Subject: Small metal sensor for gripper jaws

Hello,

We build small grippers and slides. We need an inductive proximity sensor on a short cable with a plug, to tell the controller that a steel part has arrived. Expect 50,000 a year.

The head goes into our existing steel bores, 4 H7, so its outside must be a straight 4 h9. A split clamp grips the front 12 mm, with the sensing face flush. There is room for 30 mm from the face back. The fitter slides the head until a lamp lights, so the lamp must show while the head is clamped. It must see mild steel, 4.5 mm square and 1 mm thick, at 1.2 mm, up to 2,000 times a second.

Supply is 10 to 30 V DC. The output switches 80 mA from the positive side when metal is present. Short circuits and swapped leads must do no harm.

The plug is a male three-pin M8 to IEC 61076-2-104, with an M8 x 1 outside thread. Our sockets need 1 mm pins at 0, 90 and 180° on a 3.4 mm circle, and a mouth of 5.6 mm bore, 7 mm deep, led in from 5.85 mm. The mouth's rim presses on the socket's seal. Some ports are fixed in a block, 12 mm apart, so keep the plug within 11 mm across and 45 mm long. The cable's path is 120 mm.

Fitters tighten up to 0.4 N m. The cable must hold a 60 N pull, and the plug a 20 N sideways knock. Expect coolant, IP67 and -10 to 60 °C.

It should cost under €8 to make. The maker will be an ordinary sensor firm: machining, presswork, welding, plastics, electronics, resin work and plating, in house or from nearby suppliers.

Regards

**Design reasoning**

## What the brief comes down to

The head is the hard part: a coil, a protected switching circuit and a cable anchor within Ø4. I aim for a range of 1.5 mm and an output of 100 mA, so that scatter stays clear of the 1.2 mm and 80 mA asked.

Loads:
- Coupling: 0.4 N m / (0.25 x 8 mm) = 200 N of thread pull.
- Cable: 60 N, which must never reach a solder joint.
- Plug: 20 N sideways at the rear of the grip, and about 8 N on each pin while plugging.

## Choices that set the layout

| Question | Chosen | Alternative | Why it loses |
|---|---|---|---|
| Head's shell | steel tube, 0.2 wall, bore 3.6 | moulded plastic body | our moulder needs 0.6 of wall; a 2.8 bore won't take a 3 mm board |
| Sensing face | plastic cap | closed steel can | at 1.26 MHz the field reaches about 0.38 mm into stainless steel; a steel face would damp the coil ahead of any target |
| Circuit | one lengthwise board, 16 x 3 | stacked discs | a Ø3.4 disc has 9 mm² a side against 48, so six discs and their links |
| Sealing | resin throughout | rubber rings | only 0.3 mm lies between cable and bore |
| Plug thread | separate turning sleeve | thread fixed to the plug | in a fixed port, plug and cable would have to turn about five times |

## Looking forward, not sideways

Steel surrounds the head, so an open coil would see its own clamp. The coil therefore sits in a ferrite half pot core, Ø2.95 x 1.3, open side forward. The cap's floor is 0.4 thick, and the barrel also starts 0.4 behind the face. At 0.2 thick it shields the core only in part, but right up to its poles.

The coil has 70 turns, an estimated 34 µH. With 470 pF it swings at 1.26 MHz, which gives 630 swings for each of 2,000 switchings a second.

Ferrite, winding and resin all scatter. The switching threshold is therefore written through pin 4 after the head has cured, not trimmed beforehand.

## Fitting the circuit and showing the lamp

The cap's 3.1 bore guides the core and the board's front 2.3 mm. Further back, the tallest parts reach 1.67 from the axis, 0.13 short of the bore. Supply guard and solder pads go on the board's back.

The lamp lies under a Ø1 window 15.5 behind the face, so the 12 mm clamp leaves it free. Clear resin glazes the window.

## Keeping 60 N off the solder

In the head, a brass ring is crimped 0.1 a side into the jacket and buried in resin. Over the ring's outside, 60 N / (π x 3.2 x 3) = 2 MPa, even if the jacket doesn't bond. Inside the ring the squeezed jacket must then hold 60 / (π x 2.8 x 3) = 2.3 MPa without slipping, which only a pull test can show.

In the plug, 15 mm of jacket is fused into the overmould: 60 / (π x 3 x 15) = 0.4 MPa. The overmould grips 5 mm of the contact carrier's shank and fills a notch in it. If nothing bonded there, the notch's 3.35 mm² face would see 18 MPa, so this joint needs a pull test.

## Two walls in 0.59 mm

The M8 thread's root is about Ø6.77 and the socket demands a 5.6 bore. That leaves 0.59 mm a side for sleeve, play and carrier. I give the sleeve 0.24, the play 0.05 and the carrier 0.3.

The sleeve, in brass, sees 200 / 4.9 mm² = 41 MPa. It drives the carrier by a shoulder: 200 / 6.0 mm² = 33 MPa. The carrier's rim, thinned by the lead-in, has only 3.3 mm². If it takes the whole pull, that is 60 MPa, more than damp PA6 bears. The carrier is therefore PA6 with 30% glass, which bears about 100 MPa damp. Coolant on the thread can lower the 0.25 to 0.15, and the pull of 333 N would then use up all of that, with nothing left for heat. Before release the carrier must therefore change to a stronger plastic, such as PPA with 50% glass, and the tightening test must be run wet. 
Glass also makes the carrier less yielding. A press fit of 0.08, to stay tight in the widest moulded hole, would stretch the pins' 1.1 holes by 7%, and fresh from the mould this plastic breaks at about 3%. The pins therefore go in with 0.04 of play, and epoxy holds them: 8 N / (π x 1.1 x 2.8) = 0.8 MPa. It also fills the grooves in their seats. This joint needs a push test.

The sleeve slides back 2 mm so that the pins can be entered first. Once it is screwed home, that travel leaves a bare waist, where the Ø5.4 shank takes the sideways knock: 20 N x 17 mm on a holed section of about 12 mm³ is 28 MPa. At the notch it is about 32 MPa if the overmould carries nothing.

## Materials and processes at 50,000 a year

| Piece | Material | Process | What it asks of the shape |
|---|---|---|---|
| Barrel | stainless steel 304 | drawn tube, cut, cross-drilled, ground | bore left as drawn |
| Face cap | PBT-GF30 | moulded, face, rim and skirt skimmed | straight pull |
| Rear plug | PA6 | moulded, rim and skirt skimmed | cored bore |
| Core | MnZn ferrite | bought, pressed to size | play round it |
| Coil | self-bonding copper wire | wound, heat-set | plain ring |
| Board | FR4, four layers | etched, parts reflowed | lamp under the window |
| Crimp ring | brass C260 | bought | must pass the barrel's bore |
| Two pottings | clear epoxy | poured under vacuum | open ways past the parts |
| Sleeve | brass C360, nickelled | turned from bar | bore and lip from one end |
| Collar | TPU | moulded on the sleeve | 0.5° draft |
| Carrier | PA6 with 30% glass | moulded, cup and shank skimmed | drafted cup and holes |
| Pins, 3 | brass C260, gold over nickel | cold headed, grooves rolled | steps one way only |
| Overmould | TPU | moulded on the wired carrier | tool shuts on shank and jacket |

The cost aim decides two of these. Stock tube spares drilling a long 3.6 bore in Ø4 bar, and heading makes 150,000 pins a year with almost no scrap. The cable has a polyurethane jacket, to which TPU fuses.

## Order of assembly

1. Solder the cores into the loose pins, wet the pins' seats with epoxy, push them into the carrier from behind and cure. No solder heat reaches the carrier.
2. Mould the collar on the sleeve and slide both over the cable's free end onto the carrier.
3. Overmould the grip, which makes the sleeve captive.
4. Thread rear plug and barrel onto the cable and crimp the ring.
5. Join coil, core, cap and board, and cast them together up to the cap's mouth.
6. Solder the cable to the board, slide the barrel forward with its window over the lit lamp, and bond it.
7. Tape over the window, fill the upright head from behind, push the rear plug into the wet resin and cure.
8. Write the threshold with the head flush in steel.

## Check against the brief

| Target | Verdict |
|---|---|
| 4 h9 outside | met: barrel ground to h9, both end rims Ø3.9 |
| Head within 30 | met: 27 |
| Lamp visible when clamped | met: window from 15 to 16 behind the face, on one side only, so the fitter turns it towards himself before clamping |
| 1.2 mm range, 2,000 a second | to be tested; laid out for 1.5 mm and 5,000 |
| 10 to 30 V, 80 mA, wiring faults | to be tested; laid out for 100 mA |
| M8 pins, mouth and thread | met: Ø1 pins on 3.4, M8 x 1; the bore is 5.6 at its floor and opens by draft to about 5.7 at the lead-in |
| Plug within 11 x 45 | met: 9.7 x 39 |
| 120 mm cable path | met: 150 free |
| 0.4 N m | not met with coolant on the thread: the carrier's rim is the weak spot, and bears 60 of its 100 MPa with a dry thread but all of it with a wet one; it needs the stronger plastic, then the wet test |
| 60 N pull | to be tested at both ends |
| 20 N knock | to be tested; 28 to 32 MPa in the shank |
| IP67 | to be tested |
| Coolant | to be tested: soak head, cable and plug in the buyer's coolant, then repeat the sealing and pull tests |
| -10 to 60 °C | to be tested; the head makes about 0.35 W and relies on the metal clamp to carry it off |
| Under €8 | not costed; stock tube, headed pins and bought core serve it |

Trade-offs I accept:
- The 0.2 barrel suits a split clamp; a set screw would crush it.
- The thin face must never serve as a stop.
- Three mouldings need a skimming cut, because their walls are thinner than our moulder can fill.
- Resin must pass a 0.2 gap round the crimp ring, hence the vacuum.
- A failed sensor is replaced whole.

design.py (build123d, millimetres) builds the pieces and their assembly, and ends with product, the parts list, where each made piece names the folder of its shop programs. Its other words: bodies: what moves as one, the first standing still; joins: how the copies of a body hold; joints: a tree, each at 0 in the pose drawn; holds_by: the pair that keeps a setting, or hand, or load; stops: copies that meet at the end of a range; order: each copy with the way it comes from, and how far; show: about six seconds of the product at work; stands: false if it is held, hung or bolted down; mounted: what a wall, door or bench holds; in_place: wound, tied or threaded where it sits; yearly: how many are made in a year; spec: the ratings, loads, sizes and flows of such a product; harnesses: wires and cables with their ends, holds and runs, cut to length.

FILE: design.py
"""Inductive proximity sensor, 4 x 27, range 1.5 flush, PNP normally open, 10 to 30 V, 100 mA, with an M8 pigtail."""
from math import cos, pi, radians, sin, tan

from build123d import *


# Head: z runs back from the sensing face
HEAD_D, HEAD_L = 4, 27  # h9, for a clamp bore 4 H7
RIM_D, CAP_RIM, REAR_RIM = 3.9, 0.4, 0.6  # of face cap and rear plug, which pass the clamp bore
WINDOW_D, WINDOW_AT = 1, 15.5  # the lamp shines out here
BORE = 3.6
SKIRT_D, NOSE_D, NOSE_L = BORE - 0.05, BORE - 0.2, 0.3  # both skirts leave a glue line and taper to enter
CAP_L, CAP_BORE = 4, 3.1  # the skirt guides core and board
CAP_FLOOR = CAP_RIM  # the barrel shields the core right up to its pole faces, for flush mounting
REAR_L, REAR_BORE = 2.6, 3.2  # slides over a cable of 3 +-0.1, and resin fills the play
CORE_D, CORE_L, POST_D = 2.95, 1.3, 1.1
GROOVE_D, GROOVE_L, COIL_PLAY = 2.3, 0.85, 0.05
SLOT_W, SLOT_R, LEAD_R = 0.5, 0.7, 0.95  # ways for the coil's leads and the resin
CRIMP_D, CRIMP_BORE, CRIMP_AT, CRIMP_L = 3.2, 2.8, 20.5, 3  # ring that bites into the jacket and anchors it in the resin
LEAD_IN = 0.15

# Board: x runs back from the core, its top faces the window
BOARD_L, BOARD_W, BOARD_T = 16, 3, 0.4
COIL_PAD_AT, WIRE_PAD_AT, WIRE_PITCH = 2.9, 15, 0.9  # solder pads on its back
BOARD_AT = CAP_FLOOR + CORE_L
TOP_PARTS = {  # groups of parts: place, length, width, height
    "tank": (1.6, 1.6, 2.4, 0.65), "chip": (4.25, 2.8, 2.1, 0.85), "bias": (6.9, 1.6, 2.4, 0.65), "switch": (9.9, 2.7, 2.1, 1.1),
    "shunt": (12.35, 1.1, 1.9, 0.5), "lamp": (WINDOW_AT - BOARD_AT, 0.6, 1.1, 0.5), "freewheel": (15.1, 1.1, 2, 0.8)}
BACK_PARTS = {"reverse": (5.55, 1.2, 0.9, 0.6), "suppressor": (8, 2.8, 1.5, 1.1), "damper": (12, 2.2, 1.1, 0.65)}

# Plug, M8 male with 3 pins after IEC 61076-2-104: z runs back from its mouth
THREAD_D, THREAD_PITCH, THREAD_L = 8, 1, 5.5
SLEEVE_L, SLEEVE_BORE, SLEEVE_CHAMFER = 13, 6.3, 0.3
COLLAR_D, COLLAR_AT = 9.7, 6  # the fingers turn the sleeve by it
CUP_D, CUP_BORE, CUP_MOUTH = SLEEVE_BORE - 0.1, 5.6, 5.85  # its lip seals on the socket's ring
SHANK_D, SLIDE = 5.4, 2  # sleeve and collar turn on the carrier's shank, and slide back while the pins are entered
PIN_D, PIN_CIRCLE, PIN_SETBACK = 1, 3.4, 0.1
PIN_ANGLES, PLUG_TURN = {"1": 0, "3": 180, "4": 90}, 45
CUP_DEPTH, MOUTH_L, DRAFT = 7, 0.5, 0.5
LIP_BORE, SHOULDER_AT = SHANK_D + 0.15, 9  # the sleeve's lip drives the carrier into the socket by its shoulder
ANCHOR_D, ANCHOR_AT, ANCHOR_W = 7.2, 9.5, 1.1  # groove that the collar fills, a knurl behind it
CARRIER_L, NOTCH_AT, NOTCH_L, NOTCH_DEPTH = 20, 16.5, 2, 1.1  # the shank stiffens the grip, which keys into its notch
TAIL_D, TAIL_AT, TAIL_END, TAIL_HOLE = 1.3, 10, 13, 1.35  # the pin's tail stops in a drafted counterbore
PIN_HOLE, PIN_PLAY = 1.1, 0.04  # the pin's seat is glued, as a press fit would crack the glass-filled carrier
BITE, BITE_ATS, BITE_W = 0.1, (8, 9), 0.4  # grooves in it, which the glue fills
WIRE_CUP_D, WIRE_CUP_L = 0.7, 2
WIRE_HOLE = TAIL_HOLE + 2 * (CARRIER_L - TAIL_AT) * tan(radians(DRAFT))

# Overmould: ribbed grip, and rings that let the tail bend
GRIP_D, GRIP_AT, GRIP_END = 8.5, SLEEVE_L + SLIDE, 30
RIB_D, RIB_W, RIB_AT, RIB_PITCH, RIBS = 9.1, 0.5, 21, 1.8, 5
RING_DS, RING_W, RING_PITCH = (8, 7.4, 7.6, 7, 7), 1.15, 1.8
RELIEF_D = 5.4  # between the rings
PLUG_L = GRIP_END + len(RING_DS) * RING_PITCH

CABLE_D = 3
CABLE_L = 150
WIRE_D, WIRE_CIRCLE = 0.8, 1.1  # its cores
JACKET_IN, JACKET_AT = 19.5, CARRIER_L + 4  # where the jacket ends in the resin and in the plug
HEIGHT, PLUG_X, PLUG_Y = COLLAR_D / 2, 21.3, 12.9

HEAD = Location((0, 0, HEIGHT), (-90, 0, 0))
PLUG = Location((PLUG_X, PLUG_Y, HEIGHT), (-90, 0, PLUG_TURN))
BOARD = Plane((-BOARD_T / 2, 0, BOARD_AT), x_dir=(0, 0, 1), z_dir=(1, 0, 0)).location  # within the head
UP, DOWN = (Align.CENTER, Align.CENTER, Align.MIN), (Align.CENTER, Align.CENTER, Align.MAX)


def polar(d, angle, z):
    return Vector(d / 2 * cos(radians(angle)), d / 2 * sin(radians(angle)), z)


def make_barrel():
    with BuildPart() as barrel:
        with BuildSketch(Plane.XY.offset(CAP_RIM)):
            Circle(HEAD_D / 2)
            Circle(BORE / 2, mode=Mode.SUBTRACT)
        extrude(amount=HEAD_L - CAP_RIM - REAR_RIM)
        with BuildSketch(Plane.YZ), Locations((0, WINDOW_AT)):
            Circle(WINDOW_D / 2)
        extrude(amount=HEAD_D, mode=Mode.SUBTRACT)
    return barrel.part


def make_face_cap():
    with BuildPart() as cap:
        Cylinder(RIM_D / 2, CAP_RIM, align=UP)
        Cylinder(SKIRT_D / 2, CAP_L - NOSE_L, align=UP)
        with Locations((0, 0, CAP_L)):
            Cone(SKIRT_D / 2, NOSE_D / 2, NOSE_L, align=DOWN)
            Hole(CAP_BORE / 2, CAP_L - CAP_FLOOR)
    return cap.part


def make_rear_plug():
    with BuildPart() as plug:
        with Locations((0, 0, HEAD_L - REAR_L)):
            Cone(NOSE_D / 2, SKIRT_D / 2, NOSE_L, align=UP)
        with Locations((0, 0, HEAD_L)):
            Cylinder(SKIRT_D / 2, REAR_L - NOSE_L, align=DOWN)
            Cylinder(RIM_D / 2, REAR_RIM, align=DOWN)
            CounterSinkHole(REAR_BORE / 2, REAR_BORE / 2 + LEAD_IN, counter_sink_angle=90)
    return plug.part


def make_core():
    with BuildPart() as core:
        Cylinder(CORE_D / 2, CORE_L, align=UP)
        with BuildSketch():
            Circle(GROOVE_D / 2)
            Circle(POST_D / 2, mode=Mode.SUBTRACT)
        extrude(amount=GROOVE_L, mode=Mode.SUBTRACT)
        with BuildSketch(), PolarLocations(SLOT_R, 2):
            Rectangle(CORE_D, SLOT_W, align=(Align.MIN, Align.CENTER))
        extrude(amount=CORE_L, mode=Mode.SUBTRACT)
    return core.part


def make_coil():
    with BuildPart() as coil:
        with BuildSketch(Plane.XY.offset(GROOVE_L)):
            Circle(GROOVE_D / 2 - COIL_PLAY)
            Circle(POST_D / 2 + COIL_PLAY, mode=Mode.SUBTRACT)
        extrude(amount=COIL_PLAY - GROOVE_L)
    return coil.part


def make_board():
    with BuildPart() as board:
        Box(BOARD_L, BOARD_W, BOARD_T, align=(Align.MIN, Align.CENTER, Align.MIN))
    return board.part


def make_crimp_ring():
    with BuildPart() as ring:
        with BuildSketch(Plane.XY.offset(CRIMP_AT)):
            Circle(CRIMP_D / 2)
            Circle(CRIMP_BORE / 2, mode=Mode.SUBTRACT)
        extrude(amount=CRIMP_L)
    return ring.part


def board_room():
    """What the fitted board takes out of the resin."""
    with BuildPart() as room:
        add(make_board())
        for groups, z, side in ((TOP_PARTS, BOARD_T, UP), (BACK_PARTS, 0, DOWN)):
            for place, *size in groups.values():
                with Locations((place, 0, z)):
                    Box(*size, align=side)
    return BOARD * room.part


def make_coil_potting():
    """The first fill, up to the cap's mouth: it makes one piece of cap, core, coil and the board's front end."""
    with BuildPart() as potting:
        with Locations((0, 0, CAP_FLOOR)):
            Cylinder(CAP_BORE / 2, CAP_L - CAP_FLOOR, align=UP)
            add([make_core(), make_coil()], mode=Mode.SUBTRACT)
        add(board_room(), mode=Mode.SUBTRACT)
    return potting.part


def make_potting():
    """Clear resin from the cap's mouth into the rear plug; it glazes the window, buries the crimp ring and seals the jacket."""
    with BuildPart() as potting:
        with BuildSketch(Plane.YZ), Locations((0, WINDOW_AT)):
            Circle(WINDOW_D / 2)
        extrude(amount=HEAD_D)
        Cylinder(HEAD_D / 2, HEAD_L, align=UP, mode=Mode.INTERSECT)
        for d, end in ((BORE, HEAD_L - REAR_L), (REAR_BORE, HEAD_L - LEAD_IN)):
            with BuildSketch(Plane.XY.offset(CAP_L)):
                Circle(d / 2)
            extrude(amount=end - CAP_L)
        with Locations((0, 0, JACKET_IN)):
            Cylinder(CABLE_D / 2, HEAD_L, align=UP, mode=Mode.SUBTRACT)
        add([board_room(), make_crimp_ring()], mode=Mode.SUBTRACT)
    return potting.part


def make_sleeve():
    with BuildPart() as sleeve:
        Cylinder(THREAD_D / 2, SLEEVE_L, align=UP)
        chamfer(sleeve.edges().sort_by(Axis.Z)[0], SLEEVE_CHAMFER)
        with BuildSketch(Plane.XZ), Locations((ANCHOR_D / 2, ANCHOR_AT)):
            Rectangle(THREAD_D - ANCHOR_D, ANCHOR_W, align=Align.MIN)
        revolve(axis=Axis.Z, mode=Mode.SUBTRACT)
        with Locations(Rot(180, 0, 0)):
            CounterBoreHole(LIP_BORE / 2, SLEEVE_BORE / 2, SHOULDER_AT)
    return sleeve.part


def make_collar():
    with BuildPart() as collar:
        with BuildSketch(Plane.XY.offset(SLEEVE_L)):
            Circle(COLLAR_D / 2)
        extrude(amount=COLLAR_AT - SLEEVE_L, taper=DRAFT)
        Hole(ANCHOR_D / 2)
        add(make_sleeve(), mode=Mode.SUBTRACT)
    return collar.part


def make_carrier(cup_d=CUP_D):
    with BuildPart() as carrier:
        Cylinder(cup_d / 2, SHOULDER_AT, align=UP)
        Cylinder(SHANK_D / 2, CARRIER_L, align=UP)
        with BuildSketch(Plane.XY.offset(CUP_DEPTH)):
            Circle(CUP_BORE / 2)
        extrude(amount=-CUP_DEPTH, taper=-DRAFT, mode=Mode.SUBTRACT)
        Cone(CUP_MOUTH / 2, CUP_BORE / 2, MOUTH_L, align=UP, mode=Mode.SUBTRACT)
        with Locations([polar(PIN_CIRCLE, angle, TAIL_AT) for angle in PIN_ANGLES.values()]):
            Hole(PIN_HOLE / 2)
            Cone(TAIL_HOLE / 2, WIRE_HOLE / 2, CARRIER_L - TAIL_AT, align=UP, mode=Mode.SUBTRACT)
        with Locations((0, NOTCH_DEPTH - SHANK_D / 2, NOTCH_AT)):
            Box(SHANK_D, SHANK_D, NOTCH_L, align=(Align.CENTER, Align.MAX, Align.MIN), mode=Mode.SUBTRACT)
    return carrier.part


def make_pin():
    r, seat = PIN_D / 2, (PIN_HOLE - PIN_PLAY) / 2
    with BuildPart() as pin:
        with BuildSketch(Plane.XZ):
            with BuildLine():
                RadiusArc((r, PIN_SETBACK + r), (0, PIN_SETBACK), r)
                Polyline((r, PIN_SETBACK + r), (r, CUP_DEPTH), (seat, CUP_DEPTH + LEAD_IN), (seat, TAIL_AT),
                         (TAIL_D / 2, TAIL_AT), (TAIL_D / 2, TAIL_END), (0, TAIL_END), (0, PIN_SETBACK))
            make_face()
            with Locations([(seat - BITE / 2, z) for z in BITE_ATS]):
                Rectangle(BITE, BITE_W, align=Align.MIN, mode=Mode.SUBTRACT)
        revolve(axis=Axis.Z)
        with Locations((0, 0, TAIL_END)):
            Hole(WIRE_CUP_D / 2, WIRE_CUP_L)
    return pin.part


def make_insert():
    """The wired carrier as it lies in the overmould's tool: carrier, cores and jacket."""
    with BuildPart() as insert:
        add(make_carrier())
        for angle in PIN_ANGLES.values():
            with Locations(polar(PIN_CIRCLE, angle, CUP_DEPTH)):
                Cylinder(WIRE_HOLE / 2, CARRIER_L - CUP_DEPTH, align=UP)
            for d, z in ((PIN_CIRCLE, CARRIER_L), (WIRE_CIRCLE, JACKET_AT)):
                with BuildSketch(Plane(polar(d, angle, z))):
                    Circle(WIRE_D / 2)
            loft()
        with Locations((0, 0, JACKET_AT)):
            Cylinder(CABLE_D / 2, PLUG_L, align=UP)
    return insert.part


def make_overmould():
    bands = [(GRIP_D, GRIP_AT, GRIP_END - GRIP_AT), (RELIEF_D, GRIP_END, PLUG_L - GRIP_END)]
    bands += [(RIB_D, RIB_AT + i * RIB_PITCH, RIB_W) for i in range(RIBS)]
    bands += [(d, GRIP_END + i * RING_PITCH - RING_W, RING_W) for i, d in enumerate(RING_DS, 1)]
    with BuildPart() as overmould:
        with BuildSketch(Plane.XZ):
            for d, start, length in bands:
                with Locations((0, start)):
                    Rectangle(d / 2, length, align=Align.MIN)
        revolve(axis=Axis.Z)
        add(make_insert(), mode=Mode.SUBTRACT)
    return overmould.part


if __name__ == "__main__":
    assembly = Compound(children=[
        HEAD * make_barrel(),  # Barrel-1
        HEAD * make_face_cap(),  # Face cap-1
        HEAD * make_rear_plug(),  # Rear plug-1
        HEAD * Pos(0, 0, CAP_FLOOR) * make_core(),  # Core-1
        HEAD * Pos(0, 0, CAP_FLOOR) * make_coil(),  # Coil-1
        HEAD * BOARD * make_board(),  # Board-1
        HEAD * make_crimp_ring(),  # Crimp ring-1
        HEAD * make_coil_potting(),  # Coil potting-1
        HEAD * make_potting(),  # Potting-1
        PLUG * make_sleeve(),  # Sleeve-1
        PLUG * make_collar(),  # Collar-1
        PLUG * make_carrier(),  # Carrier-1
        *[PLUG * Pos(polar(PIN_CIRCLE, angle, 0)) * make_pin() for angle in PIN_ANGLES.values()],  # Pin
        PLUG * make_overmould(),  # Overmould-1
    ])


def at(frame, *point):
    return list((frame * Pos(*point)).position)


FRONT, BACK = [0, -1, 0], [0, 1, 0]
PINS = {n: f"Pin-{i}" for i, n in enumerate(PIN_ANGLES, 1)}
CORES = {"1": ("+24V", "brown", 0.12), "3": ("GND", "blue", 0.02), "4": ("OUT", "black", 0.1)}  # by pin: net, colour, amps
CRIMP_HOLD, TAIL_HOLD = CRIMP_AT + CRIMP_L / 2, PLUG_L - 1
BEND_R = PLUG_X / 2
BEND_Y = (CABLE_L - pi * BEND_R + HEAD_L + PLUG_Y + PLUG_L) / 2
U_BEND = [[BEND_R - BEND_R * cos(radians(a)), BEND_Y + BEND_R * sin(radians(a)), HEIGHT] for a in range(0, 181, 20)]
U_LENGTH = CABLE_L + HEAD_L - CRIMP_HOLD + PLUG_L - TAIL_HOLD
CORE_RUN = JACKET_AT - TAIL_END - 0.6  # of a core from the jacket to its pin, less its tinned end

pigtail = {
    "name": "Pigtail", "after": "Pin-1",
    "ends": {"board": {"board": "Board-1", "ref": "J1", "drawn": "Potting-1", "out": BACK, "after": "@electronics"},
             "plug": {"by": "strip", "at": at(PLUG, 0, 0, JACKET_AT), "along": BACK},
             **{f"pin{n}": {"on": PINS[n], "by": "solder", "at": at(PLUG, polar(PIN_CIRCLE, angle, TAIL_END)), "out": BACK}
                for n, angle in PIN_ANGLES.items()}},
    "holds": {"crimp": {"by": "Crimp ring-1", "at": at(HEAD, 0, 0, CRIMP_HOLD), "along": BACK, "after": "Crimp ring-1"},
              "tail": {"by": "Overmould-1", "at": at(PLUG, 0, 0, TAIL_HOLD), "along": BACK, "after": "Overmould-1"}},
    "runs": [["board", CRIMP_HOLD - BOARD_AT - WIRE_PAD_AT, "crimp"],
             {"via": ["crimp", U_LENGTH, *U_BEND, "tail"], "dressed": True},
             ["tail", TAIL_HOLD - JACKET_AT, "plug"],
             *[["plug", CORE_RUN, f"pin{n}"] for n in PINS]],
    "wires": [[net, f"plug.{n}", f"pin{n}.1", f"AWG28 {colour}", amps] for n, (net, colour, amps) in CORES.items()],
    "cables": [{"kind": "3x0.1 black PUR cable", "d": CABLE_D, "from": "board", "to": "plug",
                "cores": [[net, n, n, colour, amps] for n, (net, colour, amps) in CORES.items()]}]}

coil_leads = {
    "name": "Coil leads", "after": "Board-1",
    "ends": {"coil": {"on": "Coil-1", "by": "lead", "at": at(HEAD, -LEAD_R, 0, CAP_FLOOR + GROOVE_L), "out": BACK,
                      "row": [0, 0, 1], "pitch": 0.1},
             "board": {"board": "Board-1", "ref": "L1", "out": FRONT}},
    "runs": [["coil", 2.5, "board"]],
    "cables": [{"kind": "2x0.002 enamelled pair", "d": 0.15, "from": "coil", "to": "board",  # the winding's own two ends
                "cores": [["TANK", "1", "1", "orange", 0.003], ["GND", "2", "2", "orange", 0.003]]}]}

product = {
    "name": "Inductive proximity sensor with M8 pigtail",
    "yearly": 50000,
    "pieces": {
        "Barrel": {"folder": "barrel", "material": "stainless steel 304", "finish": "stainless steel"},
        "Face cap": {"folder": "face_cap", "material": "PBT-GF30", "finish": "#2b2b2b plastic"},
        "Rear plug": {"folder": "rear_plug", "material": "PA6", "finish": "#3f3938 plastic"},
        "Core": {"bought": f"ferrite half pot core {CORE_D} x {CORE_L} for proximity switches, pressed to size",
                 "material": "ceramic ferrite MnZn", "finish": "dark grey ceramic", "grams": 0.03},
        "Coil": {"folder": "coil", "material": "copper winding", "finish": "copper"},
        "Board": {"folder": "board", "material": "FR4", "finish": "green plastic"},
        "Crimp ring": {"bought": f"crimp sleeve for cable {CABLE_D}, {CRIMP_L} long, drawn as crimped",
                       "material": "brass C260", "finish": "brass", "grams": 0.05},
        "Coil potting": {"folder": "coil_potting", "material": "cast epoxy", "finish": "clear"},
        "Potting": {"folder": "potting", "material": "cast epoxy", "finish": "clear"},
        "Sleeve": {"folder": "sleeve", "material": "brass C360", "finish": "nickel",
                   "threads": [{"male": True, "d": THREAD_D, "pitch": THREAD_PITCH, "from": [0, 0, 0], "to": [0, 0, THREAD_L]}]},
        "Collar": {"folder": "collar", "material": "TPU", "finish": "#3f3938 plastic"},
        "Carrier": {"folder": "carrier", "material": "PA6-GF30", "finish": "black plastic"},
        "Pin": {"folder": "pin", "material": "brass C260", "finish": "gold"},
        "Overmould": {"folder": "overmould", "material": "TPU", "finish": "#3f3938 plastic"},
    },
    "bodies": {"sensor": [], "coupling": ["Sleeve-1", "Collar-1"]},  # head and plug move as the cable lets them
    "joins": [*[[copy, "Core-1", "glue"] for copy in ("Coil-1", "Board-1", "Face cap-1")],
              *[["Coil potting-1", copy, "glue"] for copy in ("Face cap-1", "Core-1", "Coil-1", "Board-1")],
              *[[copy, "Barrel-1", "glue"] for copy in ("Face cap-1", "Rear plug-1")],
              *[["Potting-1", copy, "glue"] for copy in ("Barrel-1", "Face cap-1", "Coil potting-1", "Board-1", "Crimp ring-1", "Rear plug-1")],
              *[[pin, "Carrier-1", "glue"] for pin in PINS.values()],
              ["Collar-1", "Sleeve-1", "overmould"], ["Overmould-1", "Carrier-1", "overmould"]],
    "joints": [{"name": "coupling", "type": "turn-slide", "on": "sensor", "moves": "coupling", "at": at(PLUG, 0, 0, SHOULDER_AT),
                "axis": BACK, "range": [0, SLIDE], "holds_by": "hand"}],
    "stops": [{"joint": "coupling.slide", "at": 0, "between": ["Sleeve-1", "Carrier-1"]},
              {"joint": "coupling.slide", "at": SLIDE, "between": ["Sleeve-1", "Overmould-1"]}],
    "harnesses": [pigtail, coil_leads],
    "order": [
        {"put": list(PINS.values())},  # soldered to the cores before they meet any plastic
        {"put": ["Carrier-1"], "from": FRONT, "travel": CARRIER_L + 1},  # slotted punches on their tails hold them home until the glue has set
        {"group": "coupling", "steps": [
            {"put": ["Sleeve-1"]},
            {"put": ["Collar-1"], "from": BACK, "travel": SLEEVE_L}]},
        {"put": ["@coupling"], "from": BACK, "travel": CARRIER_L + 1},  # over the cable's free end
        {"put": ["Overmould-1"], "from": BACK, "travel": PLUG_L},
        {"put": ["Crimp ring-1"], "from": FRONT, "travel": 10},  # rear plug and barrel wait on the cable behind it
        {"group": "electronics", "steps": [
            {"put": ["Core-1"]},
            {"put": ["Coil-1"], "from": FRONT, "travel": 3},
            {"put": ["Face cap-1"], "from": FRONT, "travel": 5},  # the core is pressed onto its floor
            {"put": ["Board-1"], "from": BACK, "travel": 5},  # a jig holds it on the axis until the resin has set
            {"put": ["Coil potting-1"], "in_place": "poured"}]},
        {"put": ["@electronics"], "from": FRONT, "travel": 10},
        {"put": ["Barrel-1"], "from": BACK, "travel": HEAD_L},  # turned until the lit lamp shows in the window
        {"put": ["Potting-1"], "in_place": "poured"},  # through the open rear end
        {"put": ["Rear plug-1"], "from": BACK, "travel": 5}],  # into the wet resin; once that has cured, the range is programmed through pin 4
    "show": [{"move": {"coupling.slide": SLIDE}, "seconds": 0.5}, {"move": {"coupling.slide": 0, "coupling.turn": 720}, "seconds": 1.5},
             *[{"light": on, "seconds": 1} for on in (True, False) * 2]],
    "stands": False, "mounted": ["Barrel-1", "Carrier-1"],  # in the machine's clamp and in its socket
    "spec": {"volts": 24, "watts": 0.35, "ip": 67, "size": [None, None, COLLAR_D],
             "mates": [["Sleeve-1", "M8x1"], ["Carrier-1", "M8 male 3 pins"], ["Barrel-1", "smooth barrel 4 h9"]],
             "loads": [*[{"on": copy, "newtons": 20 * CABLE_D, "way": BACK} for copy in ("Overmould-1", "Crimp ring-1")],  # cable pull of IEC 60947-5-2
                       {"on": "Overmould-1", "newtons": 20, "way": [1, 0, 0], "at": at(PLUG, 0, 0, GRIP_END)},  # a hand across the grip
                       {"on": "Sleeve-1", "newtons": 200, "way": FRONT},  # the thread's pull at 0.4 N m
                       *[{"on": pin, "newtons": 8, "way": BACK} for pin in PINS.values()]]},  # plugging in
}
